**Kick-off: bipedal humanoid robot prototype**

Our locomotion group and a few partner labs need an untethered humanoid robot, to develop walking and running outdoors instead of on a treadmill. We will build eight a year for engineers who program it, break it and repair it themselves. It is a premium research machine: cost comes after performance and quick repair.

What it must do:

- Stand between 1.4 and 1.8 m tall with its head level, and weigh 50 kg.
- Walk and run on level asphalt and turf, and push off from the ball of one foot with twice its own weight.
- Lift a thigh to 90 degrees forward, fold a knee by 110 degrees, and swing hips and knees at 10 rad/s.
- Reach at least 450 mm from the shoulder to the end of a closed hand, and hold 2 kg at each hand with the arm level. It need not grip.
- Run for 1.2 hours on its own 48 V supply at an average of 450 W.

What it lives with:

- Dry weather, dust and cut grass. Grit must stay out of the joints.
- People close by. They must see it easily across a sports field. Anyone beside it must be able to stop it by hand, and the operator from a distance, following ISO 13850. Its computers keep running after a stop, so that we keep the logs.
- Our gantry, which lifts it by two hooks of up to 12 mm section.
- Our stereo depth camera: 124 x 29 x 27 mm, 135 g, two M3 threads 45 mm apart in its back.
- Our own benches: a joint's drive must be changeable with hand tools.

We have milling, turning, grinding, sheet metal work, welding, polymer printing and electronics assembly in house or nearby, and suppliers for castings, forgings, mouldings, gears, heat treatment and coatings.

The designer's answer:

**What the legs have to carry**

I start with the loads, because they size the joints and the joints make up much of the weight. My tally of the layout comes to about 57.5 kg, not the 50 kg asked, so I size with 564 N.

Three cases matter. In the first, the robot stands on one leg with that leg upright. About 29 kg of body hangs 143 mm to the side, and the other leg, 14 kg, hangs 286 mm away: 9.81 x (29 x 0.143 + 14 x 0.286) = 80 N m at hip roll. In the second, the knee is bent by 50 degrees with the ankle under the hip. The knee then lies 164 mm off the line of force, so two body weights ask 1,128 N x 0.164 m = 185 N m. In the third, the robot pushes off from the ball of the foot, about 95 mm ahead of the ankle: 1,128 N x 0.095 m = 107 N m.

That gives a large drive of 200 N m peak for hip pitch, hip roll and knee, and about 120 N m for hip yaw, waist and ankle.

**One kind of drive in four sizes**

A single planetary stage of 5:1 would be simple, but the motor would have to give 200 / 5 / 0.95 = 42 N m. Two stages of 5 and 4 make 20:1, and 10.5 N m is enough. A frameless motor of 102 mm with an 18 mm stack goes behind the gears, and the large drive becomes a can of 120 x 79 mm. The medium one is 100 x 79 mm. The small one, for the arms, is 70 mm across with 25:1 and 45 N m. The ankle drive keeps the small motor and takes 35:1, for 63 N m.

A crossed-roller bearing at each output carries thrust and tilting, so most links hang on one flange. A lip seal, an O-ring under the cover and silicone round the socket keep grit out. Motors, gears and bearings are bought. Housings, flanges and shafts are turned and then milled: 21 drives in each robot make 168 a year, which is lathe work. Wrists and neck need little torque and get six bought servos, which makes 27 axes.

**Hips and knees**

The three hip axes meet in one point, which keeps the leg's geometry simple for the controller. The two pitch drives lie back to back in the pelvis, with 4 mm between them. Setting one ahead of the other would bring the hips closer together, but would put the left and right pitch axes at least 120 mm apart. I keep them in line and accept hip centres 286 mm apart, with the 80 N m that follows.

Hip links, thighs and shins are milled from 7075-T6. Castings would need patterns for at most 16 of each a year, and their drive seats would still have to be machined. The thigh is a channel, with an outer wall of 5 mm that doubles under the knee's stop, and a 4 mm cover on its open side. The shin is two plates that straddle the knee. The drive's output carries the outer one. The inner one runs on a 25 x 37 x 7 ball bearing on the drive's far side, so the knee is held at both ends. This bearing lies outside the drive's own seals, where an open one would take in grit, so it has rubber seals on both sides.

The folded knee lands on a polyurethane bumper 62 mm from the axis. At peak torque that is 200 / 0.062 = 3.2 kN, so the block that holds the bumper has its own dowel in line with the blow. A swinging shin hits harder, by how much is still to be worked out.

**Keeping weight out of the foot**

Two drives at the ankle itself would be the direct answer. Set 125 and 205 mm below the knee instead, the same two drives have a sixth of the inertia about it: (125² + 205²) against 2 x 420². So cranks of 46 mm and two push rods work an unpowered steel cross. Moving together they pitch the foot, and against each other they roll it. Both motors then serve both axes: 2 x 63 x 44 / 46 = 120 N m in pitch with the foot level, 42 N m of it continuous.

The roll axis lies 12 mm under the pitch axis, so that each journal runs right through the cross. Closed needle cups keep the dirt out at their outer ends, but the inner ends have no seal.

**Arms, torso and head**

Upper arm, forearm, wrist and fist add up to 525 mm. With the arm level, 2 kg at 505 mm asks 9.9 N m, and the arm itself about 6 N m. That is the small drive's continuous 16 N m, with nothing to spare but a peak of 45 N m. The fists are printed in PA12.

The torso is a box: milled 6061 base, shelf, top and shoulder plates, closed by laser-cut sheets of 3 mm, with dowels between the frame and the chest and back sheets. Welding it would save screws, but would pull the shoulder seats out of line. The battery, 48 V and 15 Ah, slides in from the rear between two rails and is bolted to the chest plate. The camera sits on a bracket over two neck servos. Two M8 eyes on the torso's top take the gantry. A bought safety vest with reflective tape is meant to make the robot visible, and covers the electronics.

**Supply, stop and cables**

A 100 A fuse and two contactors in series feed the drives. A latching button with a 40 mm head stands out of the upper back. Both it and a radio stop act on one relay, and the computers stay on. If the power went at once, the robot could topple onto whoever pressed the button. So the relay first tells the motion computer, which makes the robot crouch under power, and after a fixed delay it opens the contactors, whatever the computer does. I leave out brakes, which would add weight to every joint. Without power the drivers short their motors, and the robot sinks damped onto its end stops.

One harness for each limb runs from drive to drive, with power and CAN in one keyed plug. On the 21 built drives a printed shell, screwed to the housing, keeps the plug in. The cables that cross the waist hang in loops from an arm behind the torso, below the sweep of its plates.

**Building and repairing it**

Each drive is built and calibrated on the bench, then screwed into its link. The pelvis comes first, with the waist drive in it, then on each side the hip plate and the leg from the hip down. The torso on the waist, the arms and the head follow. Battery and vest go on last. A drive's case screws are free once the link beyond it is off. The hip pitch, waist, ankle and shoulder pitch drives leave toward the inside, so a plate has to come off as well, and for the waist both hip plates. The knee is slower, because its inner plate is held on the bearing with retaining compound.

**Check against the brief**

- Height: met, 1,614 mm with the head level.
- Mass: missed, about 57.5 kg by my tally. The bought insides of the six large drives alone take 6 x 1.55 = 9.3 kg. I know no cheap way to shed 7.5 kg, so I ask the buyer: may it weigh 57.5 kg, or shall we pay for lighter drives? Whether those can save all of it is to be worked out first.
- Walking and running on asphalt and turf: not shown. Gait, grip and landing shocks are to be simulated, then tested.
- Push-off with twice its weight: the peak torques cover it on paper, 185 of 200 N m at the knee, 107 of 120 at the ankle and 2 x 80 = 160 of 200 at hip roll, with the knee bent by no more than about 50 degrees and the load within about 10 mm of the foot's middle line, because pitch and roll share the ankle's two motors. The knee's narrow margin hangs on the final mass. Structure and heat are to be tested. Standing still on the ball of one foot asks about 54 N m, over the ankle's continuous 42. Standing with one leg upright asks 80 N m of a hip roll drive rated at 68. Both are for short spells only.
- Thigh and knee angles: met, 110 and 130 degrees. With the leg also rolled 10 degrees inward, parts meet beyond about 85 degrees forward, and the controller must prevent that.
- Joint speed: laid out for 12 rad/s, to be tested.
- Reach: met, 525 mm.
- 2 kg at each hand: within peak torque, about 16 of 45 N m at the shoulder and 2 of 4 at the wrist. How long it can hold is to be tested.
- Running time: met by calculation, 720 Wh / 450 W = 1.6 h.
- Dust and grass: missed at the push rods' ball joints, which are open. Before release they need rubber boots that follow their tilt of up to 33 degrees, which may cost the ankle some swing. Which boots can do that, and how much swing they leave, is to be worked out, and the model doesn't have them yet. The ankle's needle cups need seals at their inner ends, and the six servos a sealing class from their supplier. All seals are to be tested, these and the knee bearings' first. The torso is only covered by cloth, so rain is out.
- Visibility: the vest and its tape are there for it. The fabric must be fluorescent, which the vest's order doesn't ask for yet. The view across a field is to be tested.
- Stop: both ways are there, and the computers stay on. But the only button is on the back; a second one, within reach from the front, must be added. ISO 13850 is still to be assessed, above all because a stopped robot sinks to the ground, and because its drives stay live during the relay's delay. With too short a delay, or with a motion computer that has failed and so can't make it crouch, it could still topple onto whoever pressed the button. How long the crouch takes, also out of a run, is to be worked out and tested before release, and the delay is then set to it and locked. For a failed computer, a crouch run by the drivers themselves is to be worked out.
- Gantry hooks: they fit, as the eyes open 20 mm. The lift itself is to be tested.
- Camera: met, on its own two threads.
- Drive changes with hand tools: to be tested, the knee first.
- Cost: not costed.

design.py (build123d, millimetres) builds the pieces and their assembly, and ends with product, the parts list, where each made piece names the folder of its shop programs. Its other words: bodies: what moves as one, the first standing still; joins: how the copies of a body hold; joints: a tree, each at 0 in the pose drawn; loops: pins that close a linkage; couples: gears, screws, belts and cables; cables: drawn only; order: each copy with the way it comes from, and how far; show: about six seconds of the product at work; yearly: how many are made in a year; spec: the ratings, loads, sizes and flows of such a product; drives: what moves each axis; tools: tool points with their payload; balances: it walks, flies, swims or balances; tolerances: datums, sizes and fits that matter, by piece. Part 1 of 5:

FILE: design.py
import functools
import math
from types import SimpleNamespace

from build123d import *


# Frames: x forward, y to the robot's left, z up. Sided pieces are drawn for the left side, upright.

# ---- Skeleton
THIGH, SHIN, ANKLE_HEIGHT = 360, 420, 50
HIP_Y = 143
WAIST_X = -18
SHOULDER_Y, SHOULDER_Z = 205, 497
UPPER_ARM, FOREARM_END, SERVO_LINK, FIST_END = 245, 118, 55, 106
SIDES = {"right": -1, "left": 1}

POSE = {
    "right": {"hip pitch": 45, "hip roll": 0, "hip yaw": 0, "knee": 45, "ankle pitch": 0, "ankle roll": 0,
              "shoulder pitch": -7, "shoulder roll": 8, "arm yaw": 0, "elbow": 29, "wrist roll": 0, "wrist pitch": 0},
    "left": {"hip pitch": -6, "hip roll": -6, "hip yaw": 6, "knee": 57, "ankle pitch": 6, "ankle roll": 0,
             "shoulder pitch": 12, "shoulder roll": 8, "arm yaw": 0, "elbow": 18, "wrist roll": 0, "wrist pitch": 0},
    "": {"waist": -10, "neck yaw": 0, "neck pitch": 15},
}
LIMITS = {"hip pitch": (-45, 110), "hip roll": (-20, 45), "hip yaw": (-45, 45), "knee": (0, 130), "ankle pitch": (-40, 40),
          "ankle roll": (-20, 20), "waist": (-90, 90), "shoulder pitch": (-60, 170), "shoulder roll": (-10, 130),
          "arm yaw": (-90, 90), "elbow": (0, 130), "wrist roll": (-90, 90), "wrist pitch": (-60, 60),
          "neck yaw": (-90, 90), "neck pitch": (-45, 45)}

# ---- Screws and fits
PITCH = {2.5: 0.45, 3: 0.5, 4: 0.7, 5: 0.8, 6: 1, 8: 1.25}
CLEAR = {2.5: 2.9, 3: 3.4, 4: 4.5, 5: 5.5, 6: 6.6, 8: 9}
HEAD = {3: 5.5, 4: 7, 5: 8.5, 6: 10, 8: 13}
COUNTERBORE = {3: 6.2, 4: 7.7, 5: 9.2, 6: 11, 8: 14}
KEY = {2.5: 2, 3: 2.5, 4: 3, 5: 4, 6: 5, 8: 6}
BUTTON = {2.5: (4.7, 1.4, 1.5), 3: (5.7, 1.65, 2), 4: (7.6, 2.2, 2.5), 5: (9.5, 2.75, 3)}  # head, height, key
TAP_SPARE = 4  # pitches of hole beyond a screw's tip
PILOT_PLAY, NOSE_PLAY, GLUE_PLAY, PIN_PLAY = 0.04, 0.1, 0.06, 0.03
PRESS, BALL_PRESS = 0.02, 0.012  # interference of pins, and of a ball bearing's N7 seat
DOWEL, DOWEL_LENGTH, DOWEL_SUNK = 4, 10, 6
DOWEL_TIGHT, DOWEL_SLIP = DOWEL - PRESS, DOWEL + PIN_PLAY
LEAD_IN, EDGE, ROOT = 0.5, 1.5, 6.5  # chamfer of seats, chamfer of links, fillet in a bracket's corner
RUN_GAP = 1  # between a link and the ring that holds its drive

# ---- Drives. z = 0 is the mounting shoulder, the output points to +z, the plug to +x.
CLAMP_GAP, SPIGOT, PLATE_FLANGE, COVER_H, COVER_RIM, COVER_SPIGOT, BOARD_T = 0.5, 2, 2, 6, 2.5, 3.6, 1.6
PILOT_H, CARRIER_T, PIN_H, LUG_D, ROD_D, MAGNET_H = 3, 2.5, 5.5, 5.2, 3, 2
COVER_ROOM, BOARD_ROOM, CHIP_H, ENCODER_GAP, PLUG_NECK = 4, 7.5, 0.9, 1, 2
DOG_W, DOG_H, DOG_PLAY, SHAFT_SETBACK, JOURNAL_FLOAT, KNEE_GAP = 3, 3, 0.1, 0.2, 0.4, 4
SNAP_T, SNAP_W, SNAP_GROOVE, SNAP_GROOVE_W, SNAP_LAND = 1.2, 1.75, 0.7, 1.3, 2  # SB snap ring for bores
TIE_ANGLES, LUG_ANGLES, BOARD_ANGLES, PLANET_ANGLES, PIN_ANGLES = (45, 135, 225, 315), (0, 90, 180, 270), (60, 180, 300), (60, 180, 300), (0, 180)
# Power and CAN connectors, 2+2 contacts, of the XT60 and XT30 sizes
LEG_PLUG = SimpleNamespace(name="Leg", w=20, h=8.5, length=12, boot=22, pin=3.5, pins=(-8.5, 6.5), amps=(30, 60), grams=(7, 12))
SMALL_PLUG = SimpleNamespace(name="Small", w=14, h=5.5, length=11, boot=14, pin=2, pins=(-8.5, 4.4), amps=(15, 30), grams=(3, 4))
# Each plug is bonded into a printed shell, whose tab is screwed to the motor housing
SHELL_WALL, SHELL_PLAY, SHELL_START, TAB_T, TAB_W, TAB_SCREW, TAB_L = 1.6, 0.15, 6, 4, 14, 4.5, 7.5
POST_D, POST_THREAD, PIN_PROUD = 5.5, 4.4, 1  # the stator's posts carry the board, and its pins stand out of it to be soldered


def drive_size(**sizes):
    """A drive's sizes, with the depths of its stack behind the shoulder."""
    s = SimpleNamespace(**sizes)
    s.out = s.nose_h + RUN_GAP
    s.roller_end = s.setback + s.roller[2]
    s.carrier_end = s.roller_end + CARRIER_T
    s.clamp_seat = s.clamp_l - s.carrier_end + 0.5
    s.gear_end = s.roller_end + s.gear_h
    s.housing_end = s.gear_end + SPIGOT - CLAMP_GAP
    s.plate_end = s.gear_end + SPIGOT + PLATE_FLANGE
    s.ball_end = s.gear_end + SPIGOT + 2 * s.ball[2]
    s.boss_end = s.ball_end + SNAP_GROOVE_W + SNAP_LAND
    s.stack_start = s.plate_end + 2 + s.winding
    s.stack_end = s.stack_start + s.stator[2]
    s.board_back = s.stack_end + BOARD_ROOM
    s.length = s.board_back + COVER_H
    s.rod_end = s.board_back - BOARD_T - CHIP_H - ENCODER_GAP - MAGNET_H
    s.rotor_d = s.stator[1] - 1
    s.rotor_bore = s.rotor_d - 2 * s.rotor_wall
    s.socket_mouth = s.board / 2 - 1.5
    s.shell_end = s.d / 2 + s.shell_proud - s.socket_mouth
    s.stages = [1 + s.teeth[0] // sun for sun in s.teeth[1:]]
    s.ratio = math.prod(s.stages)
    s.sizes = sizes
    return s


LARGE = drive_size(
    name="Large", d=120, nose=96, nose_h=10, bolts=12, bolt=5, bolt_circle=110, bolt_l=14, grip=5, clock=0,
    out_bolts=8, out_bolt=6, out_circle=50, out_l=16, out_grip=6, pilot=32, flange=68, seal=(82, 4),
    roller=(60, 90, 13), roller_name="RB6013", race=74, setback=-3, ring=90, gear_h=19, stage_h=6, module=1, teeth=(72, 18, 24),
    hub=5, hollow=32, clamp=4, clamp_circle=49, clamp_l=16, pin=8, pin_circle=46, stator=(102, 77, 18), winding=2.5, coils=24, rotor_wall=4.5,
    ball=(12, 24, 6), ball_name="6901", ball_race=15.8, sun_shank=8, rod_l=50, tie=4, tie_l=45, board=74, lead=3, leads=(-7, -13.5, 14), plug=LEG_PLUG,
    bridge=(-1, -12.7, 35, 14), magnet=(12, 20, 3), shell_proud=14, rated=68, peak=200, grams=dict(roller=300, ring=310, carrier=220, first=130, sun=14, stator=440, rotor=135))
MEDIUM = drive_size(
    name="Medium", d=100, nose=77, nose_h=10, bolts=8, bolt=5, bolt_circle=90, bolt_l=14, grip=5, clock=0,
    out_bolts=8, out_bolt=5, out_circle=42, out_l=14, out_grip=4.5, pilot=28, flange=58, seal=(72, 4),
    roller=(50, 80, 13), roller_name="RB5013", race=64, setback=2, ring=80, gear_h=15, stage_h=4.5, module=0.9, teeth=(72, 18, 24),
    hub=5, hollow=26, clamp=4, clamp_circle=40, clamp_l=20, pin=6, pin_circle=38, stator=(82, 62, 17), winding=2.5, coils=24, rotor_wall=4,
    ball=(12, 24, 6), ball_name="6901", ball_race=15.8, sun_shank=8, rod_l=45, tie=4, tie_l=45, board=74, lead=3, leads=LARGE.leads, plug=LEG_PLUG,
    bridge=LARGE.bridge, magnet=LARGE.magnet, shell_proud=10, rated=40, peak=120, grams=dict(roller=270, ring=180, carrier=145, first=85, sun=11, stator=277, rotor=90))
SMALL = drive_size(
    name="Small", d=70, nose=52, nose_h=9, bolts=8, bolt=4, bolt_circle=63, bolt_l=12, grip=5, clock=135,
    out_bolts=6, out_bolt=4, out_circle=30, out_l=12, out_grip=5, pilot=20, flange=42, seal=(48, 3),
    roller=(40, 51, 5), roller_name="RAU4005", race=44, setback=2, ring=55, gear_h=15, stage_h=3.5, module=0.6, teeth=(72, 18, 18),
    hub=2, hollow=16, clamp=3, clamp_circle=32, clamp_l=12, pin=5, pin_circle=25, stator=(56, 40, 14), winding=2, coils=12, rotor_wall=3.5,
    ball=(8, 16, 5), ball_name="688", ball_race=10.6, sun_shank=5.5, rod_l=40, tie=3, tie_l=40, board=50, lead=1.3, leads=(-7, -10.5, 9), plug=SMALL_PLUG,
    bridge=(-3, -9.7, 23, 9), magnet=(10, 16, 3), shell_proud=5, rated=16, peak=45, grams=dict(roller=27, ring=90, carrier=72, first=30, sun=4, stator=128, rotor=40))
# The ankle's drive is the small motor behind wider gears of 35:1, and a bearing that takes the overhung crank
ANKLE = drive_size(**SMALL.sizes | dict(
    name="Ankle", pilot=14, flange=40, roller=(30, 55, 10), roller_name="RB3010", race=42, gear_h=19, teeth=(72, 12, 18),
    hub=4, hollow=10, clamp_circle=23, clamp_l=16, pin=6, pin_circle=21, rod_l=45,
    rated=22, peak=63, grams=dict(roller=120, ring=118, carrier=88, first=34, sun=3)))
SERVO = SimpleNamespace(
    name="Servo", d=45, length=40, nose=28, nose_h=6, out=7, bolts=4, bolt=3, bolt_circle=38, bolt_l=8, grip=3,
    out_bolts=4, out_bolt=3, out_circle=17, out_l=12, out_grip=6, pilot=10, flange=24, rated=2, peak=4)
RING = {"Large": 62, "Medium": 52, "Small": 37.5, "Servo": 25}  # outside radius of the ring that holds each drive
KNEE_BEARING, KNEE_BACK, NEEDLE_D = (25, 37, 7), 3, 14
NEEDLE_SEAT = NEEDLE_D - 0.03
KNEE_JOURNAL, KNEE_SEAT = KNEE_BEARING[0] + 0.01, KNEE_BEARING[1] + 0.03  # bearing 6805: pressed onto the one, bonded into the other
FITS = {d for s in (LARGE, MEDIUM, SMALL, ANKLE, SERVO) for d in (s.nose, s.pilot)}  # bores of class H7

# ---- End stops: a pin in the ring that holds the drive, with a polyurethane buffer. The link meets it a few degrees past LIMITS.
LEG_STOP = SimpleNamespace(name="Leg", pin=8, length=16, sunk=10, buffer=12)
HIP_STOP = SimpleNamespace(name="Hip", pin=8, length=20, sunk=10, buffer=12)  # hardened, for the large drives
ARM_STOP = SimpleNamespace(name="Arm", pin=6, length=14, sunk=9, buffer=10)
OVERRUN, STOP_PLAY = 3, 1  # degrees past the limit; what a stop's track is wider than its buffer
# Each stop's diameter round the drive's axis, and its angle on the drive's seat
STOPS = {"waist": [(92, 180)], "hip pitch": [(132, 90), (110, 195)], "hip roll": [(110, 0)], "hip yaw": [(92, 135)], "knee": [(110, 330)],
         "shoulder pitch": [(68, 38)], "arm yaw": [(63, 180)], "elbow": [(83, 0), (62, 109)]}


def seat(origin, z, x):
    return Plane(origin=origin, x_dir=x, z_dir=z)


X, Y, Z = Vector(1, 0, 0), Vector(0, 1, 0), Vector(0, 0, 1)

# ---- Pelvis and hips
PELVIS_X, PELVIS_WALL, PELVIS_Y, PELVIS_BOTTOM, WAIST_Z = 81, 12, LARGE.length + 2, 56, 132
PELVIS_TOP = WAIST_Z + MEDIUM.nose_h
PELVIS_SCREWS = [(x, z) for x in (-74.5, 74.5) for z in (66, 99, 132)]
PELVIS_DOWELS = [(-75, 82), (75, 82)]
WAIST_CASE = seat((WAIST_X, 0, WAIST_Z), Z, -X)
PITCH_CASE = seat((0, PELVIS_Y, 0), Y, -X)
PITCH_PLUGS = {"left": -90, "right": 180}  # down and to the rear: their shells stand out of the slot between the drives
HIP_RIB_X, HIP_RIB_W, HIP_RIB_H, HIP_RIB_ZS = 63.5, 10, 16, (26, 104)  # inside each hip plate
PITCH_BOLTS = (0, 1, 2, 3, 4, 5, 7, 8, 9, 10)  # a stop takes the place of the other two
HIP_LINK_T, PITCH_LINK_R, ROLL_LINK_T, ROLL_LINK_R, YAW_RING_T = 12, 38, 20, 34, 14
PITCH_OUT = seat((0, PELVIS_Y + LARGE.out - HIP_Y, 0), Y, X)
ROLL_X, YAW_Z = -88, -153
ROLL_CASE = seat((ROLL_X, 0, 0), X, Y)
ROLL_BOLTS = (0, 1, 2, 3, 4, 7, 8, 9, 10, 11)  # the pitch link's arm stands over the other two
ROLL_OUT = seat((ROLL_X + LARGE.out, 0, 0), X, Z)
YAW_CASE = seat((0, 0, YAW_Z), -Z, X - Y)
YAW_OUT = seat((0, 0, YAW_Z - MEDIUM.out), -Z, X)
IMU, IMU_SEAT = (30, 30, 12), seat((-PELVIS_X, 0, 124), -X, Y)

# ---- Thigh
HUB_D, HUB_T, TENON_X, TENON_Y, TENON_H = 92, 8, 27, 28, 26
HUB_BOSS = YAW_RING_T - MEDIUM.nose_h
THIGH_TOP = YAW_OUT.origin.Z - HUB_BOSS - HUB_T
THIGH_X, THIGH_WALL, THIGH_COVER_T, THIGH_SADDLE = 33, 5, 4, 311
THIGH_Y = TENON_Y + THIGH_WALL
TENON_PLAY, TENON_PITCH, TENON_ROWS, TENON_DOWEL, TENON_DOWEL_L = 0.2, 20, (THIGH_TOP - 7, THIGH_TOP - 19), 6, 16
TENON_SCREWS = [(x, TENON_ROWS[0]) for x in (-TENON_PITCH, 0, TENON_PITCH)] + [(0, TENON_ROWS[1])]
TENON_DOWELS = [(x, TENON_ROWS[1]) for x in (-TENON_PITCH, TENON_PITCH)]  # reamed through wall and tenon together
THIGH_COVER_SCREWS = [(-24.5, -253), (24.5, -253), (-19, -293), (19, -293)]
KNEE_CASE = seat((0, THIGH_Y - LARGE.nose_h, -THIGH), Y, X)
KNEE_PLUG, THIGH_CLIPS, THIGH_CLIP_Y = -60, (-32, -18, -4), -22
ANKLE_FUSE, ANKLE_FUSE_Z = (34, 20, 14), -240  # on the thigh's cover, where the harness steps down
KNEE_OUT = seat((0, 42, 0), Y, Z)
KNEE_INSET = KNEE_OUT.origin.Y - THIGH_Y - RUN_GAP
# The stop of a folded knee: a block on the thigh with a thick bumper, which the shin's heel meets squarely
KNEE_STOP_T, KNEE_BUMPER, BUMPER_R, BUMPER_PROUD, BUMPER_LEVER, KNEE_TOUCH = 10, (32, 11), 3, 8, 62, 131.5
KNEE_STOP_PIN, KNEE_STOP_SCREWS, KNEE_STOP_FLOOR = (0, 103), [(-11, 88), (11, 88)], 116  # x, and height over the knee's axis

# ---- Shin, from the knee axis
SHIN_Y, SHIN_X, KNEE_PLATE_T, KNEE_PLATE_R, SUPPORT_T = 35, 24, 10, 42, 8
SUPPORT_Y = KNEE_OUT.origin.Y - LARGE.out - LARGE.length - KNEE_GAP
KNEE_HORN = (108, 12, 8)  # the lug that meets the stop of a straight knee: diameter round the axis, angle, radius
KNEE_HEEL = (78, 5, 6)  # the flank that meets the bumper: length, lean, corner radius
OUTER_STEP, INNER_STEP, SHIN_TAIL, BEAM_TOP, BEAM_X = -84, -63, -286, -246, 21
ANKLE_DRIVE_X, UPPER_DRIVE_Z, LOWER_DRIVE_Z = 6, -125, -205
UPPER_CASE = seat((ANKLE_DRIVE_X, -SHIN_Y, UPPER_DRIVE_Z), -Y, X + Z)
LOWER_CASE = seat((ANKLE_DRIVE_X, SHIN_Y, LOWER_DRIVE_Z), Y, X + Z)
BEAM_SCREWS = [(x, z) for x in (-12, 12) for z in (-255, -277)]
BEAM_DOWELS = [(0, -253), (0, -279)]
OUTER_TAIL_GRIP = 4  # sinks the screws' heads flush, for the lower crank swings over them
SPACER_AT, SPACER_D = (0, -70), 12
CRANK, CRANK_T, CRANK_HUB, CRANK_END = 46, 10, 21, 9
CRANK_BOSS = 4  # keeps the leaning rod end off the crank's hub
CRANK_RISE, INNER_TAIL_T = 64, 5  # the inner plate leaves room for its crank at this angle over level, and for the long rod
HEEL_X, HEEL_Y = -44, 42
BALL_D, BALL_W, EYE_D, EYE_W, ROD_END_H, ROD_END_THREAD, PUSH_ROD_D, JAM_NUT_H = 20, 20, 26, 8, 36, 12, 8, 4
BALL_WASHER, BALL_WASHER_T = (8.4, 16), 1.6  # ISO 7089, 300 HV, between each ball's neck and the aluminium
BALL_STANDOFF = BALL_WASHER_T + BALL_W / 2
CRANK_PIN_Y = SHIN_Y + ANKLE.out + CRANK_T + CRANK_BOSS + BALL_STANDOFF
CRANK_LIFT = 1  # of its pin over its axis when the foot is level: both ends of the swing keep as far from dead centre
ROD_SPAN = {kind: math.hypot(SHIN + z + CRANK_LIFT, CRANK_PIN_Y - HEEL_Y, ANKLE_DRIVE_X - CRANK - HEEL_X) for kind, z in (("Long", UPPER_DRIVE_Z), ("Short", LOWER_DRIVE_Z))}

# ---- Ankle and foot, from the pitch axis. The roll axis lies under it, so that both journals run right through the cross.
CROSS, CROSS_H, JOURNAL, JOURNAL_L, ROLL_DROP, LUG_T, CUP_FLOOR, THRUST_T, THRUST_PLAY = 13, 18, 10, 45, 12, 10, 1.3, 1, 0.1
LUG_IN = CROSS + THRUST_T + THRUST_PLAY
FORK_R, FORK_THROAT, FORK_SHOULDER, ROLL_LUG_R, HEEL_LUG_R, HEEL_LUG_T, MOUTH = 13, 18, 34, 11, 8, 12, 0.3
# The roll stop: wings on the cross land flat on the ankle bracket, each on a sunk buffer
WING, WING_T, ANKLE_BUFFER, ROLL_BUFFER_Y, ANKLE_BUFFER_PROUD = 31, 7, (10, 4), 23, 0.8
# The pitch stop: horns on the cross, with the same buffers, land flat on two bevels in the fork's throat
HORN_W, HORN_T, PITCH_BUFFERS = 14, 9, [(-21, 0), (21, 0)]
PAD_T, SOLE_T, SOLE_POCKET, ANKLE_BASE_T = 4, 8, 4, 8
SOLE_TOP = PAD_T + SOLE_T - ANKLE_HEIGHT
HEEL, TOE, FOOT_W = -82, 174, 90
SOLE_SCREWS = [(x, y) for x in (-20, 19) for y in (-20.5, 20.5)]
SOLE_DOWELS = [(0, 0), (-40, 0)]

# ---- Torso, from the waist axis at hip height; the vest hides it
TORSO_X, TORSO_Y, SKIN_T, CHEST_Y, CHEST_TOP = 70, 105, 3, 144, 520
BASE_Z, BASE_T, RAIL_H = WAIST_Z + MEDIUM.out, 10, 4
BATTERY, BATTERY_PAD, BATTERY_ROOM, BATTERY_HANDLE = (150, 160, 135), (36, 120, 6), 5.5, (36, 110, 78)  # the handle's reach, width and height
BATTERY_SCREWS = [(y, z) for y in (-66, 66) for z in (11, 124)]  # M5 inserts in its front: across, and over its underside
SHELF_Z, SHELF_T = BASE_Z + BASE_T + BATTERY[2] + BATTERY_ROOM, 8
TOP_Z, TOP_T, TOP_X, SHOULDER_PLATE_Y, SHOULDER_PLATE_BOTTOM = 557, 10, 48, 131, 340
WAIST_OUT = seat((0, 0, BASE_Z), Z, X)
SHOULDER_CASE = seat((0, SHOULDER_PLATE_Y, SHOULDER_Z), Y, -Z)
BASE_ROW, SHELF_ROW, TOP_ROW = BASE_Z + BASE_T / 2, SHELF_Z + SHELF_T / 2, TOP_Z - TOP_T / 2
FRAME_YS, SIDE_XS, TOP_XS, SHOULDER_ROWS = (-93, 0, 93), (-45, 45), (-34, 0, 34), (355, 505)
SHOULDER_ROW_Y = SHOULDER_PLATE_Y + SMALL.nose_h / 2
SKIN_SCREWS = {name: [(y, z) for y in FRAME_YS] for name, z in (("base", BASE_ROW), ("shelf", SHELF_ROW))}
SKIN_SCREWS["shoulders"] = [(way * SHOULDER_ROW_Y, z) for way in (-1, 1) for z in SHOULDER_ROWS]
SKIN_DOWELS = {"base": (46, BASE_ROW), "shelf": (46, SHELF_ROW), "shoulders": (SHOULDER_ROW_Y, 430)}  # y, z of each pair
SIDE_SCREWS = [(x, z) for x in SIDE_XS for z in (BASE_ROW, SHELF_ROW)]
SHEET_T, SHEET_BEND, FOOT_L = 2, 2, 18
HATS = {"Computer guard": (216, 60, 374, 120), "Board guard": (166, 34, 400, 130), "Battery strap": (166, 11, 188, 50),
        "Stop bracket": (50, 53, 496, 36)}  # span, rise, height of its middle, width
COMPUTER, COMPUTER_Y, COMPUTER_HOLES, FAN, FAN_T, FAN_HOLES = (96, 110, 38), 53, (70, 80), 60, 15, 50
POWER_BOARD, STANDOFF_H = (150, 120), 8
POWER_HOLES = [(-70, -55), (70, -55), (-70, 55), (70, 55), (-2, 43), (8, -56)]  # the last two back the screw terminals
BOARD_PLUGS = {"leg": (52, -1), "pelvis": (-26, -1), "brake": (26, -1), "supply": (-22, 1), "arm": (52, 1), "neck": (29, 1), "bus": (5, 1)}  # y, edge
SHELF_UNITS = {"Contactor": (44, 44, 52, 30, -80), "Second contactor": (44, 44, 52, 30, -33), "Main fuse": (46, 24, 26, 30, 6),
               "Converter 19 V": (44, 58, 26, 30, 66), "Converter 12 V": (40, 50, 22, -36, 70),
               "Stop controller": (40, 52, 30, -36, -74), "Bus interface": (40, 40, 18, -36, 20),
               "Logic fuse": (30, 14, 14, -36, -38)}  # length, width, height, x, y
UNIT_EAR, UNIT_EAR_T, RESISTOR, RESISTOR_Z = 10, 3, (100, 40, 15), 420
IMU_HOLES = IMU[0] + UNIT_EAR
ARM_WAY, BATTERY_WAY, HEAD_WAY, BATTERY_SLOT, BATTERY_SOCKET = (-42, 443), (-18, 310), (-18, -56), (30, 14), (30, 110)
PANEL_T, PANEL_POCKET, GROMMET_HOLE, GROMMET_BORE, GROMMET_D, GROMMET_LIP, GROMMET_BARB, LINER_T = 3, 30, 16, 12, 20, 1.5, 0.5, 1
GROMMET_SLOT = 9  # lets the arm's finished harness in from the window below
EYE_AT, EYE_RISE = (-20, 88), 54
STOP_HOLE, STOP_HEAD, STOP_OPENING = 16.2, 40, 60  # the stop button stands out of the vest's upper back

# ---- Arms
ARM_LINK_T, ARM_LINK_R, SHOULDER_RING_X, ARM_YAW_Z = 9, 24, 32, -121
SHOULDER_OUT = seat((0, SHOULDER_PLATE_Y + SMALL.out - SHOULDER_Y, 0), Y, X)
SHOULDER_ROLL_CASE = seat((SHOULDER_RING_X, 0, 0), X, -Y)
SHOULDER_ROLL_OUT = seat((SHOULDER_RING_X + SMALL.out, 0, 0), X, Z)
CAP_SCREWS, CAP_BACK, CAP_WALL = [(-42, -20), (-42, 20)], -40, 2
ARM_YAW_CASE = seat((0, 0, ARM_YAW_Z), -Z, -Y)
ARM_YAW_OUT = seat((0, 0, ARM_YAW_Z - SMALL.out), -Z, Y)
ELBOW_Y, ARM_X, ARM_WALL, FOREARM_X, FOREARM_IN, FOREARM_RIB = 31, 30, 5, 32, -26, -72
ELBOW_OUT = seat((0, ELBOW_Y, -UPPER_ARM), Y, -Z)
ELBOW_CASE = seat((0, ELBOW_Y - SMALL.out, 0), Y, -Z)
ELBOW_BOLTS = (0, 1, 3, 4, 6, 7)  # a stop takes the place of the other two
WRIST_CASE = seat((0, 0, SERVO.nose_h - FOREARM_END), -Z, X)
SERVO_LINK_T, SERVO_LINK_X, SERVO_LINK_R = 6, 17, 17
LINK_OUT = seat((0, 0, 0), Z, X)
LINK_CASE = seat((SERVO_LINK_X, 0, SERVO_LINK), X, Z)
HAND_OUT = seat((SERVO_LINK_X + SERVO.out, 0, 0), X, Z)
HAND_Z, HAND_CIRCLE, HAND_R, INSERT_L = -36, 32, 22, 8

# ---- Neck and head
NECK_D, NECK_FLANGE, NECK_FLANGE_T, NECK_CIRCLE = 56, 78, 5, 68
NECK_CASE = seat((0, 0, TOP_Z + SERVO.length), Z, X)
HEAD_OUT = seat((0, -SERVO_LINK_X - SERVO.out, 0), -Y, Z)
CAMERA, CAMERA_X, CAMERA_Z, CAMERA_HOLES, HEAD_R = (27, 124, 29), 35, 110, 45, 31

# ---- Cable clips: where their screws sit
CLIP_REACH, CLIP_WALL, CLIP_FOOT, CLIP_SQUEEZE = 10, 1.5, 2.6, 0.2
CLIPS = {8: "Cable clip", 5: "Shin cable clip", 4: "Small cable clip"}  # by the cable's diameter
PELVIS_CLIP = seat((-PELVIS_X, 46, 106), -X, -Z)
IMU_CLIP = seat((-PELVIS_X, CLIP_REACH, 94), -X, -Y)
PITCH_CLIP_DIP = 30  # the cable leaves this clip forward, so many degrees downward
PITCH_LINK_CLIP = seat((-38, PITCH_OUT.origin.Y + HIP_LINK_T, 24), Y, Z.rotate(Axis.Y, PITCH_CLIP_DIP))
ROLL_LINK_CLIP = seat((ROLL_OUT.origin.X + ROLL_LINK_T, 16, -60), X, -Z)
SHIN_CLIP = seat((0, SUPPORT_Y - SUPPORT_T, -48), -Y, X)
UPPER_ARM_CLIP, FOREARM_CLIP = seat((-ARM_X, -8, -160), -X, -Y), seat((-FOREARM_X, 0, -94), -X, -Y)
REAR_CLIP, FORWARD_CLIP = (seat((way * 58, TORSO_Y + SKIN_T, 200), Y, -X * way) for way in (-1, 1))
# The cable arm reaches out behind the waist, and holds the harnesses below the sweep of the torso's plates
CABLE_ARM_X, CABLE_ARM_T, CABLE_ARM_FEET, CABLE_ARM_STEM, CABLE_CLAMP_Z = -113, 5, 25, 10, 116
CABLE_CLAMP, CABLE_CLAMP_SCREWS, WAIST_CABLES = (66, 14, 11), 27.5, {"left leg": (17, 8), "IMU": (6, 4), "pelvis": (-6, 8), "right leg": (-17, 8)}  # y, diameter

# ---- Vest: height, back, front, half width, fullness of the section
VEST_ROWS = [(52, -208, 148, 208, 3.4), (130, -200, 150, 195, 3.2), (220, -186, 150, 178, 3), (310, -172, 148, 166, 3.2),
             (400, -158, 142, 160, 3.4), (470, -144, 124, 159, 4), (520, -130, 101, 158, 4.8), (TOP_Z + 2, -112, 68, 152, 5)]
COLLAR_ROWS = [(TOP_Z + 2, -110, -44, 124, 3), (585, -95, -42, 116, 3), (610, -74, -40, 102, 2.6), (632, -56, -42, 80, 2.2)]
CLOTH_T, TAPE_T, TAPE_W, BINDING_W, ARMHOLE, NECKLINE = 2, 1, 46, 10, (-64, 74, 352, 546), (-42, 86, 104)


# ======== Features shared by the pieces
def side(y):
    """The plane at y, with x and z as its axes; its normal points to -y."""
    return Plane.XZ.offset(-y)


def front(x):
    """The plane at x, with y and z as its axes."""
    return Plane.YZ.offset(x)


def level(z):
    return Plane.XY.offset(z)


def polar(diameter, angles):
    return [(diameter / 2 * math.cos(math.radians(a)), diameter / 2 * math.sin(math.radians(a))) for a in angles]


def bolt_circle(diameter, count):
    return polar(diameter, [(k + 0.5) * 360 / count for k in range(count)])


def grid(length, width):
    return [(x * length / 2, y * width / 2) for x in (-1, 1) for y in (-1, 1)]


def outline(*circles):
    """A face wrapped anticlockwise round circles (x, y, radius): 0 is a corner, and a negative radius a hollow."""
    runs = []
    for (x0, y0, r0), (x1, y1, r1) in zip(circles, circles[1:] + circles[:1]):
        way = math.atan2(y1 - y0, x1 - x0) - math.asin((r1 - r0) / math.hypot(x1 - x0, y1 - y0))
        out = Vector(math.sin(way), -math.cos(way))
        runs.append((Vector(x0, y0) + out * r0, Vector(x1, y1) + out * r1, Vector(math.cos(way), math.sin(way))))
    edges = []
    for (start, end, way), (after, _, _) in zip(runs, runs[1:] + runs[:1]):
        edges.append(Edge.make_line(start, end))
        if (after - end).length > 1e-6:
            edges.append(Edge.make_tangent_arc(end, way, after))
    return Face(Wire(edges))


def both_sides(*half):
    """The circles of an outline's right half, from the bottom up, and their mirror images."""
    return (*half, *[(-x, y, r) for x, y, r in reversed(half) if x])


def sink(plane, spots, diameter, depth):
    """Flat-bottomed holes from the plane, against its normal."""
    with Locations(plane), Locations(*spots):
        Cylinder(diameter / 2, depth, align=(Align.CENTER, Align.CENTER, Align.MAX), mode=Mode.SUBTRACT)


def tapped(plane, spots, size, engaged):
    sink(plane, spots, size, math.ceil(engaged + TAP_SPARE * PITCH[size]))


def counterbored(plane, spots, size, thickness, grip):
    sink(plane, spots, CLEAR[size], thickness)
    if thickness > grip:
        sink(plane, spots, COUNTERBORE[size], thickness - grip)


def face_at(origin, normal):
    """A plane on a side face (normal along y: spots are x, z) or an end face (along x: y, z)."""
    return Plane(origin=origin, x_dir=X if abs(normal.Y) or abs(normal.Z) else Y, z_dir=normal)


def seen(plane, spots):
    """Spots given along the frame's own axes, in the plane's axes."""
    flip = plane.y_dir.X + plane.y_dir.Y + plane.y_dir.Z
    return [(u, v * flip) for u, v in spots]


def case_spots(s, only=None):
    return [spot for k, spot in enumerate(bolt_circle(s.bolt_circle, s.bolts)) if only is None or k in only]


def case_seat(s, plane, only=None, beyond=0, plugs=(0,)):
    """The bore for a drive's nose, the holes for its case screws, and one for its dowel at each angle that its plug takes."""
    face, depth = plane.offset(s.nose_h + beyond), s.nose_h + beyond
    sink(face, [(0, 0)], s.nose, depth)
    counterbored(face, case_spots(s, only), s.bolt, depth, s.grip)
    if s is not SERVO:
        sink(face, polar(s.bolt_circle, [angle + s.clock for angle in plugs]), DOWEL_SLIP, depth)


def stop_spots(kind):
    return [polar(diameter, [angle])[0] for diameter, angle in STOPS[kind]]


def stop_holes(kind, stop, plane, thickness, mirror_about=None):
    """The holes for an axis's stop pins; a link that serves both sides has their mirror images too, about a line at that angle."""
    places = set(STOPS[kind]) | {(diameter, (2 * mirror_about - angle) % 360) for diameter, angle in STOPS[kind] if mirror_about is not None}
    sink(plane.offset(thickness), [polar(diameter, [angle])[0] for diameter, angle in sorted(places)], stop.pin - PRESS, thickness)


def stop_track(kind, stop, plane, middle, depth):
    """The curved slot in a link in which its stop's buffer runs."""
    half = LIMITS[kind][1] + OVERRUN
    with BuildSketch(plane) as track:
        SlotArc(Edge.make_circle(STOPS[kind][0][0] / 2, start_angle=middle - half, end_angle=middle + half), stop.buffer + STOP_PLAY)
    extrude(track.sketch, amount=depth, mode=Mode.SUBTRACT)


def clip_holes(plane, depth, mirrored=(1, 1, 1)):
    """The tapped hole for a cable clip; a link that serves both sides has its mirror image too."""
    for signs in sorted({(1, 1, 1), mirrored}):
        sink(Plane(Vector(*[v * k for v, k in zip(plane.origin, signs)]), z_dir=[v * k for v, k in zip(plane.z_dir, signs)]), [(0, 0)], 3, depth)


def wall_pockets(plane, diameter, width, margin, depth, beside_plug=0):
    """Eight curved pockets in a housing's wall, between its screws and lugs; margins in degrees."""
    with BuildSketch(plane) as pockets:
        for k in range(8):
            start, end = max(45 * k + margin, beside_plug), min(45 * (k + 1) - margin, 360 - beside_plug)
            SlotArc(Edge.make_circle(diameter / 2, start_angle=start, end_angle=end), width)
    extrude(pockets.sketch, amount=-depth, mode=Mode.SUBTRACT)


def ease(part, diameter, out):
    """A lead-in on those mouths of the bores of this diameter that lie so far out from z."""
    chamfer([edge for edge in part.edges().filter_by(GeomType.CIRCLE)
             if abs(2 * edge.radius - diameter) < 1e-3 and math.hypot(edge.arc_center.X, edge.arc_center.Y) > out - 0.1], MOUTH)


def output_seat(s, plane, thickness):
    """The bore for an output's pilot, and the holes for its screws and dowel."""
    sink(plane.offset(thickness), [(0, 0)], s.pilot, thickness)
    counterbored(plane.offset(thickness), bolt_circle(s.out_circle, s.out_bolts), s.out_bolt, thickness, s.out_grip)
    if s is not SERVO:
        sink(plane.reverse(), [(s.out_circle / 2, 0)], DOWEL_SLIP, min(thickness, 16))


def turned(*points):
    """Revolves the half section (diameter, z), or (diameter, z, chamfer) at a chamfered corner, about z."""
    corners = []
    for before, (d, z, *cut), after in zip(points[-1:] + points[:-1], points, points[1:] + points[:1]):
        here = Vector(d / 2, z)
        corners += [here + (Vector(p[0] / 2, p[1]) - here).normalized() * cut[0] for p in (before, after)] if cut else [here]
    revolve(Plane.XZ * Face(Wire.make_polygon(corners)), Axis.Z)


def rim(part, axis, end):
    """The outer edges of the part's last (-1) or first (0) face along the axis."""
    return part.faces().filter_by(axis).sort_by(axis)[end].outer_wire().edges()


def root_fillet(plane, corner, ways, width):
    """Fills a bracket's inside corner with a fillet; ways point from the corner into the open."""
    with BuildSketch(plane) as fill:
        with Locations((corner[0] + ways[0] * ROOT / 2, corner[1] + ways[1] * ROOT / 2)):
            Rectangle(ROOT, ROOT)
        with Locations((corner[0] + ways[0] * ROOT, corner[1] + ways[1] * ROOT)):
            Circle(ROOT, mode=Mode.SUBTRACT)
    extrude(fill.sketch, amount=width / 2, both=True)


# ======== Drives: made pieces
def make_gear_housing(s):
    seal_floor = s.nose_h - LEAD_IN - s.seal[1]
    step = [(s.ring, 0.3 - s.roller_end), (s.roller[1], 0.3 - s.roller_end, LEAD_IN)] if s.ring > s.roller[1] else []
    with BuildPart() as part:
        turned((s.nose - NOSE_PLAY, s.nose_h, LEAD_IN), (s.nose - NOSE_PLAY, 0), (s.d, 0, LEAD_IN), (s.d, -s.housing_end, LEAD_IN),
               (s.ring, -s.housing_end, LEAD_IN), *step, (s.roller[1], -s.setback),
               (s.seal[0] - 2, -s.setback), (s.seal[0] - 2, seal_floor), (s.seal[0], seal_floor), (s.seal[0], s.nose_h, LEAD_IN))
        back = level(-s.housing_end).reverse()
        sink(back, polar(s.ring, LUG_ANGLES), LUG_D, lug_depth(s))
        tapped(level(0), case_spots(s), s.bolt, s.bolt_l - s.grip)
        sink(level(0), polar(s.bolt_circle, [s.clock]), DOWEL_TIGHT, DOWEL_SUNK + 1)
        tapped(back, polar(s.bolt_circle, TIE_ANGLES), s.tie, s.tie_l - (s.board_back + COVER_RIM - s.housing_end))
        clear_of_screws = s.housing_end - (s.bolt_l - s.grip) - 5.5
        wall_pockets(back, (s.d + s.ring) / 2 + 0.5, max((s.d - s.ring) / 2 - 4.5, 3.5), 10, min(lug_depth(s), clear_of_screws))
    return part.part


def lug_depth(s):
    return min(s.gear_h - CLAMP_GAP, 16)


def clamp_spots(s):
    """The screws that draw flange and carrier onto the bearing's inner ring: between the output screws, but for the two pins."""
    return polar(s.clamp_circle, [k * 360 / s.out_bolts for k in range(s.out_bolts) if 2 * k % s.out_bolts])


def make_output_flange(s):
    """Also the presser flange of the crossed-roller bearing."""
    back, floor = s.hub + CLAMP_GAP - s.roller_end, s.out - 2
    with BuildPart() as part:
        turned((0, s.out + PILOT_H), (s.pilot - PILOT_PLAY, s.out + PILOT_H, LEAD_IN), (s.pilot - PILOT_PLAY, s.out),
               (s.flange, s.out, LEAD_IN), (s.flange, -s.setback, LEAD_IN / 2), (s.roller[0], -s.setback), (s.roller[0], back, LEAD_IN),
               (s.hollow, back, LEAD_IN), (s.hollow, floor), (0, floor))
        tapped(level(s.out), bolt_circle(s.out_circle, s.out_bolts), s.out_bolt, s.out_l - s.out_grip)
        counterbored(level(s.out), clamp_spots(s), s.clamp, s.out - back, s.clamp_seat - back)
        sink(level(s.out), [(s.out_circle / 2, 0)], DOWEL_TIGHT, DOWEL_SUNK + 1)
        sink(level(back).reverse(), polar(s.pin_circle, PIN_ANGLES), s.pin + PIN_PLAY, PIN_H + 0.5)
    return part.part


PLATE_POCKETS, PLATE_FLOOR = {"Large": (60, 6, 23), "Medium": (55, 6, 19), "Small": (37, 8, 11)}, 2.5  # circle, count, diameter


def make_bearing_plate(s):
    flange, boss, relief = s.gear_end + SPIGOT, s.ball[1] + 7, s.module * s.teeth[0] + 3
    bore, groove, groove_end = s.ball[1] - BALL_PRESS, s.ball[1] + SNAP_GROOVE, s.ball_end + SNAP_GROOVE_W
    with BuildPart() as part:
        turned((s.ball[1] - 3, -s.gear_end - 0.5), (relief, -s.gear_end - 0.5), (relief, -s.gear_end), (s.ring - PILOT_PLAY, -s.gear_end, LEAD_IN),
               (s.ring - PILOT_PLAY, -flange), (s.d, -flange), (s.d, -s.plate_end), (s.stator[0] - 2 - PILOT_PLAY, -s.plate_end),
               (s.stator[0] - 2 - PILOT_PLAY, -s.plate_end - 1.2, 0.3), (boss, -s.plate_end - 1.2), (boss, -s.boss_end, LEAD_IN),
               (bore, -s.boss_end, LEAD_IN), (bore, -groove_end), (groove, -groove_end), (groove, -s.ball_end), (bore, -s.ball_end), (bore, -flange), (s.ball[1] - 3, -flange))
        sink(level(-flange), polar(s.bolt_circle, TIE_ANGLES), CLEAR[s.tie], PLATE_FLANGE)
        circle, count, pocket = PLATE_POCKETS[s.name]
        sink(level(-s.boss_end).reverse(), bolt_circle(circle, count), pocket, s.boss_end - s.gear_end - PLATE_FLOOR)
    return part.part


WALL_POCKETS = {"Large": (5.5, 7.5), "Medium": (5.5, 9), "Small": (4, 10)}  # width, and margin in degrees


def make_motor_housing(s):
    with BuildPart() as part:
        turned((s.stator[0] - 2, -s.plate_end, 0.3), (s.d, -s.plate_end, LEAD_IN), (s.d, -s.board_back, LEAD_IN), (s.stator[0], -s.board_back, LEAD_IN),
               (s.stator[0], -s.stack_start), (s.stator[0] - 2, -s.stack_start))
        sink(level(-s.plate_end), polar(s.bolt_circle, TIE_ANGLES), CLEAR[s.tie], s.board_back - s.plate_end)
        wall_pockets(level(-s.plate_end), (s.d + s.stator[0]) / 2, *WALL_POCKETS[s.name], s.board_back - s.plate_end, 19)
        shell_screw = front(s.d / 2), [(0, TAB_SCREW - s.board_back)], 3
        if s is SMALL:  # its wall is too thin for a blind hole; the screw's thread lock seals it
            sink(*shell_screw, s.d / 2)
        else:
            tapped(*shell_screw, 4)
    return part.part


SUN_SHANK_L, ROTOR_SEAT, ROTOR_FLANGE = 9, 3, 1.5
RING_CHIP = 9  # the rotor's encoder chip lies over the large ring magnet, and reads the small one from beside its rim


def make_rotor_shaft(s):
    nose, web, back = s.gear_end + SPIGOT + SHAFT_SETBACK, s.stack_end - ROTOR_SEAT, s.stack_end + ROTOR_FLANGE
    with BuildPart() as part:
        turned((s.sun_shank, -nose, 0.3), (s.ball[0], -nose, 0.3), (s.ball[0], -s.ball_end), (s.ball_race - 0.3, -s.ball_end), (s.ball_race - 0.3, -web),
               (s.rotor_bore - GLUE_PLAY, -web, LEAD_IN), (s.rotor_bore - GLUE_PLAY, -s.stack_end), (s.rotor_bore + 3, -s.stack_end), (s.rotor_bore + 3, -back, 0.3),
               (s.magnet[1] + 0.1, -back), (s.magnet[1] + 0.1, 1 - back), (ROD_D + 1, 1 - back), (ROD_D + 1, -nose - SUN_SHANK_L - 1), (s.sun_shank, -nose - SUN_SHANK_L - 1))
        with BuildSketch(level(-nose)):  # the slot for the sun gear's dogs
            Rectangle(DOG_W, s.ball_race)
        extrude(amount=-DOG_H, mode=Mode.SUBTRACT)
        if s is not SMALL:
            sink(level(-web), bolt_circle(s.rotor_bore / 2 + 9, 6), s.rotor_bore // 5, back - web)
    return part.part


def board_spots(s):
    return polar(s.board - 7, BOARD_ANGLES)


def lead_spots(s):
    """Where the stator's three phase pins are soldered into the board."""
    x, y, pitch = s.leads
    return [(x + k * pitch, y) for k in (-1, 0, 1)]


def thermistor_spots(s):
    return [(4 - s.board / 2, y) for y in (6, 8)]


O_RING_CORD, O_RING_AT, SPIGOT_WALL, NOTCH_PLAY, NOTCH_R = 1, 1.8, 2.7, 1.5, 2.6
THERMISTOR_HOLE, SOLDER_PLAY, TERMINAL_T, BOARD_PLAY = 0.7, 0.3, 1.5, 0.6


def plug_notch(s):
    with BuildSketch() as notch:
        with Locations((s.socket_mouth - s.plug.length - NOTCH_PLAY, 0)):
            RectangleRounded(s.d / 2, s.plug.w + NOTCH_PLAY, NOTCH_R, align=(Align.MIN, Align.CENTER))
    return notch.sketch


def make_cover(s, journal=False):
    """It goes on over the soldered board. The knee's has a thick back, which carries the shin's second journal."""
    face, spigot, groove = -s.board_back, s.stator[0] - PILOT_PLAY, s.stator[0] - 1.56 * O_RING_CORD
    room, bore, back = s.board + BOARD_PLAY, s.stator[0] - 2 * SPIGOT_WALL, -s.length - KNEE_BACK * journal
    ledge = [(room, face), (bore, face)] if bore > room + 1 else []
    with BuildPart() as part:
        turned((0, face - COVER_ROOM), (room, face - COVER_ROOM), *ledge, (bore, face + COVER_SPIGOT), (spigot, face + COVER_SPIGOT, 0.3),
               (spigot, face + O_RING_AT + 0.65), (groove, face + O_RING_AT + 0.65), (groove, face + O_RING_AT - 0.65), (spigot, face + O_RING_AT - 0.65),
               (spigot, face), (s.d, face, LEAD_IN), (s.d, face - COVER_RIM, LEAD_IN), (s.board + 6, face - COVER_RIM), (s.board + 6, back, 1), (0, back))
        if journal:
            shoulder = JOURNAL_FLOAT - s.length - KNEE_GAP  # its bearing stops short of the shin plate's lip: the output bearing alone places the shin
            turned((0, back), (KNEE_BEARING[0] + 9, back), (KNEE_BEARING[0] + 3, shoulder), (KNEE_JOURNAL, shoulder),
                   (KNEE_JOURNAL, shoulder - KNEE_BEARING[2], LEAD_IN), (0, shoulder - KNEE_BEARING[2]))
        extrude(level(face) * plug_notch(s), amount=back - face, mode=Mode.SUBTRACT)
        sink(level(face), polar(s.bolt_circle, TIE_ANGLES), CLEAR[s.tie], COVER_RIM)
    return part.part


def make_plug_shell(s):
    """Round the plug's boot, with the socket's mouth at x = 0: a grip outside the housing, a guide for both cables, and the tab that keeps the plug in."""
    p, axis = s.plug, -s.socket_mouth
    width, middle, height = p.w + 2 * SHELL_PLAY, p.h / 2 + 0.45, p.h + 0.5 + 2 * SHELL_PLAY
    with BuildPart() as part:
        with BuildSketch(front(SHELL_START)), Locations((0, middle)):
            RectangleRounded(width + 2 * SHELL_WALL, height + 2 * SHELL_WALL, 2)
        extrude(amount=s.shell_end - SHELL_START)
        with BuildSketch(front(SHELL_START)), Locations((0, -TAB_L / 2)):
            Rectangle(TAB_W, TAB_L)
        extrude(amount=axis + s.d / 2 + TAB_T - SHELL_START)
        sink(level(COVER_RIM + 0.3), [(axis, 0)], s.d, COVER_RIM + TAB_L + 1)
        with BuildSketch(front(p.boot)), Locations((0, middle)):
            RectangleRounded(width, height, 1.2 + SHELL_PLAY)
        extrude(amount=-p.boot, mode=Mode.SUBTRACT)
        with BuildSketch(front(p.boot)), Locations((0, middle)):
            SlotOverall(p.w - 1.6, p.h - 0.1)
        extrude(amount=s.shell_end, mode=Mode.SUBTRACT)
        sink(front(axis + s.d / 2 + TAB_T), [(0, -TAB_SCREW)], CLEAR[3], TAB_T + 1)
    return part.part


def make_driver_board(s):
    """The bare board. Its top carries the bridge and faces the cover; the encoder chips are underneath."""
    with BuildPart() as part:
        with BuildSketch():
            Circle(s.board / 2)
            with Locations(*board_spots(s)):
                Circle(1.35, mode=Mode.SUBTRACT)
            with Locations(*lead_spots(s)):
                Circle(s.lead / 2, mode=Mode.SUBTRACT)
            with Locations(*thermistor_spots(s)):
                Circle(THERMISTOR_HOLE / 2, mode=Mode.SUBTRACT)
            with Locations(*[(s.socket_mouth + s.plug.pins[0], way * s.plug.pins[1]) for way in (-1, 1)]):
                Circle(s.plug.pin / 2, mode=Mode.SUBTRACT)
        extrude(amount=BOARD_T)
    return part.part

# ======== Drives: bought parts
def make_roller_ring(s, inner):
    """One ring of a crossed-roller bearing; the outer ring carries the rollers."""
    race, middle, roller = s.race + (0 if inner else 0.08), -s.setback - s.roller[2] / 2, s.roller[2] / 5
    skin = s.roller[0] if inner else s.roller[1]
    with BuildPart() as part:
        turned((skin, -s.setback, 0.3), (race, -s.setback), (race, middle + roller), (race - 2 * roller, middle), (race, middle - roller),
               (race, -s.roller_end), (skin, -s.roller_end, 0.3))
    return part.part


def make_ring_gear(s):
    step, relief = s.carrier_end + 0.5, s.seal[0] - 2
    with BuildPart() as part:
        turned((relief, -s.roller_end), (s.ring - PILOT_PLAY, -s.roller_end, 0.3), (s.ring - PILOT_PLAY, -s.gear_end, 0.3),
               (s.module * s.teeth[0] + 0.6, -s.gear_end), (s.module * s.teeth[0] + 0.6, -step), (relief, -step))
        with BuildSketch(level(-s.gear_end)):
            with Locations(*polar(s.ring, LUG_ANGLES)):
                Circle(LUG_D / 2 - 0.05)
        extrude(amount=lug_depth(s) - SPIGOT)
    return part.part


def planets(s, sun, top, bottom):
    """One stage's three planets, at their pitch diameter."""
    with BuildSketch(level(top)) as discs:
        with Locations(*polar(s.module * (s.teeth[0] + sun) / 2, PLANET_ANGLES)):
            Circle(s.module * (s.teeth[0] - sun) / 4 - 0.1)
    extrude(discs.sketch, amount=bottom - top)


def make_output_carrier(s):
    """The second stage's carrier. Its hub stands in the bearing's inner ring, and its rim is that ring's rear shoulder."""
    top, boss = s.hub - s.roller_end, ROD_D + 4
    with BuildPart() as part:
        turned((ROD_D - PRESS, top), (boss, top), (boss, -s.roller_end), (s.hollow, -s.roller_end), (s.hollow, top), (s.roller[0], top, 0.3),
               (s.roller[0], -s.roller_end), (s.flange, -s.roller_end), (s.flange, -s.carrier_end), (ROD_D - PRESS, -s.carrier_end))
        with BuildSketch(level(top)):
            with Locations(*polar(s.pin_circle, PIN_ANGLES)):
                Circle(s.pin / 2)
        extrude(amount=PIN_H)
        sink(level(top), clamp_spots(s), s.clamp, s.hub + CARRIER_T)
        planets(s, s.teeth[2], -s.carrier_end, s.stage_h + 2 - s.gear_end)
    return part.part


def make_first_carrier(s):
    """The first stage's carrier with the second sun. Both are hollow, and turn round the encoder rod."""
    stage, bore, sun, disc = s.stage_h - s.gear_end, ROD_D + 0.6, s.module * s.teeth[2] - 0.6, s.module * s.teeth[0] - 6
    with BuildPart() as part:
        turned((bore, -s.carrier_end - 0.3), (sun, -s.carrier_end - 0.3, 0.3), (sun, stage + 1.5), (disc, stage + 1.5), (disc, stage), (bore, stage))
        planets(s, s.teeth[1], stage, 0.3 - s.gear_end)
    return part.part


def make_sun_gear(s):
    tip, collar, pinion = s.stage_h - s.gear_end - 0.5, -s.gear_end - SPIGOT, s.module * s.teeth[1] - 0.6
    with BuildPart() as part:
        turned((ROD_D + 0.6, tip), (pinion, tip, 0.3), (pinion, -s.gear_end), (s.ball_race - 0.3, -s.gear_end - 0.2), (s.ball_race - 0.3, collar),
               (s.sun_shank - PIN_PLAY, collar), (s.sun_shank - PIN_PLAY, collar - SUN_SHANK_L, 0.3), (ROD_D + 0.6, collar - SUN_SHANK_L))
        with BuildSketch(level(collar)):  # two dogs carry the motor's torque
            Circle(s.ball[0] / 2 - 0.1)
            Rectangle(DOG_W - DOG_PLAY, s.ball_race, mode=Mode.INTERSECT)
            Circle(s.sun_shank / 2 - 0.5, mode=Mode.SUBTRACT)
        extrude(amount=-DOG_H)
    return part.part


def make_stator(s):
    outside, bore, stack = s.stator
    with BuildPart() as part:
        turned((bore, -s.stack_start), (outside - GLUE_PLAY, -s.stack_start), (outside - GLUE_PLAY, -s.stack_end), (bore, -s.stack_end))
        with BuildSketch(level(s.winding - s.stack_start)):
            with PolarLocations((outside + bore) / 4 - 0.8, s.coils):
                Rectangle((outside - bore) / 2 - 4, 0.8 * math.pi * bore / s.coils)
        extrude(amount=-stack - 2 * s.winding)
        # A moulded terminal disc covers the rotor. It has three posts with brass inserts, and five solder pins for the phases and the thermistor
        face, rim_d = -s.stack_end - ROTOR_FLANGE - 1, outside - 7
        turned((s.magnet[1] + 2, face), (bore + 3, face), (bore + 3, 0.5 - s.stack_end - s.winding), (rim_d, 0.5 - s.stack_end - s.winding),
               (rim_d, face - TERMINAL_T), (s.magnet[1] + 2, face - TERMINAL_T))
        with BuildSketch(level(face)), Locations(*board_spots(s)):
            Circle(POST_D / 2)
        extrude(amount=BOARD_T - s.board_back - face)
        sink(level(BOARD_T - s.board_back).reverse(), board_spots(s), 2.5, POST_THREAD)
        with BuildSketch(level(face).reverse()):
            for spots, hole in ((lead_spots(s), s.lead), (thermistor_spots(s), THERMISTOR_HOLE)):
                with Locations(*spots):
                    Circle((hole - SOLDER_PLAY) / 2)
        extrude(amount=s.board_back + PIN_PROUD + face)
    return part.part


def make_tube(bore, outside, height, edge=0.2):
    with BuildPart() as part:
        turned((bore, 0), (outside, 0, edge), (outside, height, edge), (bore, height))
    return part.part


def make_ball_ring(sizes, race, inner):
    return make_tube(sizes[0], race, sizes[2]) if inner else make_tube(race + 0.08, sizes[1], sizes[2], 0.3)


def make_snap_ring(s):
    """Keeps the rotor's bearings in their seat when the housing is warm."""
    radius = (s.ball[1] + SNAP_GROOVE) / 2
    with BuildPart() as part:
        with BuildSketch():
            Circle(radius)
            Circle(radius - SNAP_W, mode=Mode.SUBTRACT)
            Rectangle(2 * radius, 3, align=(Align.MIN, Align.CENTER), mode=Mode.SUBTRACT)
        extrude(amount=SNAP_T)
    return part.part


def make_lip_seal(s):
    with BuildPart() as part:
        turned((s.seal[0], 0, 0.3), (s.seal[0], s.seal[1]), (s.flange + 1.5, s.seal[1]), (s.flange, 1), (s.flange, 0.4), (s.flange + 1.5, 0.4), (s.flange + 2.5, s.seal[1] - 1),
               (s.seal[0] - 2.6, s.seal[1] - 1), (s.seal[0] - 2.6, 0))
    return part.part


def o_ring_bore(s):
    return s.stator[0] - 1.56 * O_RING_CORD


def make_o_ring(s):
    with BuildPart() as part:
        Torus((o_ring_bore(s) + O_RING_CORD) / 2, O_RING_CORD / 2)
    return part.part


def make_socket_seal(s):
    """Silicone that shuts the cover's notch: round the socket, beside its mouth, and from the board's edge to the spigot. The board's top is z = 0."""
    notch, width = plug_notch(s), s.plug.w + NOTCH_PLAY
    with BuildPart() as part:
        with BuildSketch(level(COVER_ROOM)):
            add(notch)
            Rectangle(2 * s.socket_mouth, s.d, mode=Mode.INTERSECT)
        extrude(amount=COVER_H - COVER_ROOM)
        with Locations((s.socket_mouth + PLUG_NECK, 0)):
            Box(PLUG_NECK + 1, width, COVER_H, align=(Align.MAX, Align.CENTER, Align.MIN))
        with Locations((s.socket_mouth - s.plug.length, 0)):
            Box(s.d, s.plug.w, s.plug.h, align=(Align.MIN, Align.CENTER, Align.MIN), mode=Mode.SUBTRACT)
        with BuildSketch():
            Circle(s.stator[0] / 2 - SPIGOT_WALL)
            Circle(s.board / 2, mode=Mode.SUBTRACT)
            Rectangle(s.d, width + 2, align=(Align.MIN, Align.CENTER), mode=Mode.INTERSECT)
        extrude(amount=-BOARD_T)
    return part.part


def make_thermal_pad(s):
    """Leads the bridge's heat into the cover. It is drawn free: the transistors, 1 high, squeeze it by a quarter."""
    with BuildPart() as part:
        Box(*s.bridge[2:], COVER_ROOM, align=(Align.CENTER, Align.CENTER, Align.MIN))
    return part.part


def make_socket(p):
    """A right-angle power and CAN socket, with its mouth at x = 0; a cut corner keys it."""
    with BuildPart() as part:
        Box(p.length, p.w, p.h, align=(Align.MAX, Align.CENTER, Align.MIN))
        extrude(front(0) * plug_section(p, 0), amount=-6, mode=Mode.SUBTRACT)
    return part.part


def plug_section(p, play):
    w, low, high = p.w / 2 - 0.9 - play, 0.9 + play, p.h - 0.9 - play
    return outline((-w, low, 0), (w, low, 0), (w, high - 1.2, 0), (w - 1.2, high, 0), (-w, high, 0))


def make_plug(p):
    """Its moulded boot grips the cable that comes and the one that goes on, and holds their splice: the contacts carry one drive's current only."""
    with BuildPart() as part:
        with Locations((PLUG_NECK, 0, 0.2)):
            Box(p.boot - PLUG_NECK, p.w, p.h + 0.5, align=(Align.MIN, Align.CENTER, Align.MIN))
        fillet(part.edges().filter_by(Axis.X), 1.2)
        extrude(front(PLUG_NECK) * plug_section(p, -0.6), amount=-PLUG_NECK)
        extrude(front(0) * plug_section(p, 0.02), amount=-5.5)
    return part.part


def make_servo_case():
    s = SERVO
    with BuildPart() as part:
        turned((s.flange + 0.1, s.nose_h), (s.nose - NOSE_PLAY, s.nose_h, 0.3), (s.nose - NOSE_PLAY, 0), (s.d, 0, 1), (s.d, -s.length, 1), (0, -s.length),
               (0, -6.05), (s.flange + 3.1, -6.05), (s.flange + 3.1, -2.95), (s.flange + 0.1, -2.95))
        with Locations((0, 0, -s.length)):
            Box(6, 12, 4, align=(Align.CENTER, Align.CENTER, Align.MAX))
        tapped(level(0), case_spots(s), s.bolt, s.bolt_l - s.grip)
    return part.part


def make_servo_output():
    s = SERVO
    with BuildPart() as part:
        turned((0, s.out + 2), (s.pilot - PILOT_PLAY, s.out + 2, 0.3), (s.pilot - PILOT_PLAY, s.out), (s.flange, s.out, 0.3), (s.flange, -3), (s.flange + 3, -3), (s.flange + 3, -6), (0, -6))
        tapped(level(s.out), bolt_circle(s.out_circle, s.out_bolts), s.out_bolt, s.out_l - s.out_grip)
    return part.part


# ======== Standard parts
def key_socket(top, across, depth):
    with BuildSketch(level(top)) as socket:
        RegularPolygon(across / 2, 6, major_radius=False)
    extrude(socket.sketch, amount=-depth, mode=Mode.SUBTRACT)


def make_cap_screw(size, length):
    with BuildPart() as part:
        turned((0, -length), (size, -length, size / 10), (size, 0), (HEAD[size], 0), (HEAD[size], size, size / 10), (0, size))
        key_socket(size, KEY[size], 0.55 * size)
    return part.part


def make_button_screw(size, length):
    head, height, key = BUTTON[size]
    with BuildPart() as part:
        turned((0, -length), (size, -length, size / 10), (size, 0), (head, 0), (head, 0.15 * height), (0.85 * head, 0.5 * height), (1.3 * key, height), (0, height))
        key_socket(height, key, 0.7 * height)
    return part.part


def make_pin(diameter, length):
    with BuildPart() as part:
        turned((0, 0), (diameter, 0, diameter / 10), (diameter, length, diameter / 10), (0, length))
    return part.part


def make_diamond_pin():
    """The second of two dowels, relieved along x, where the first one lies."""
    with BuildPart() as part:
        add(make_pin(DOWEL, DOWEL_LENGTH))
        with Locations(*[(way * DOWEL / 2, 0, DOWEL_SUNK) for way in (-1, 1)]):
            Box(DOWEL / 2, DOWEL, DOWEL_LENGTH, align=(Align.CENTER, Align.CENTER, Align.MIN), mode=Mode.SUBTRACT)
    return part.part


def make_needle_cup():
    """A drawn cup with a closed end, which keeps the journal in and the dirt out."""
    with BuildPart() as part:
        turned((JOURNAL + 0.03, 0), (NEEDLE_D, 0, 0.3), (NEEDLE_D, LUG_T, 0.3), (0, LUG_T), (0, LUG_T - CUP_FLOOR), (JOURNAL + 0.03, LUG_T - CUP_FLOOR))
    return part.part


def make_buffer(stop):
    return make_tube(stop.pin, stop.buffer, stop.length - stop.sunk - 0.5)


def make_nut(size, across, height):
    with BuildPart() as part:
        with BuildSketch():
            RegularPolygon(across / 2, 6, major_radius=False)
            Circle(size / 2, mode=Mode.SUBTRACT)
        extrude(amount=height)
    return part.part


def make_insert():
    with BuildPart() as part:
        turned((4, 0), (5, 0), (5, -INSERT_L), (4, -INSERT_L))
    return part.part
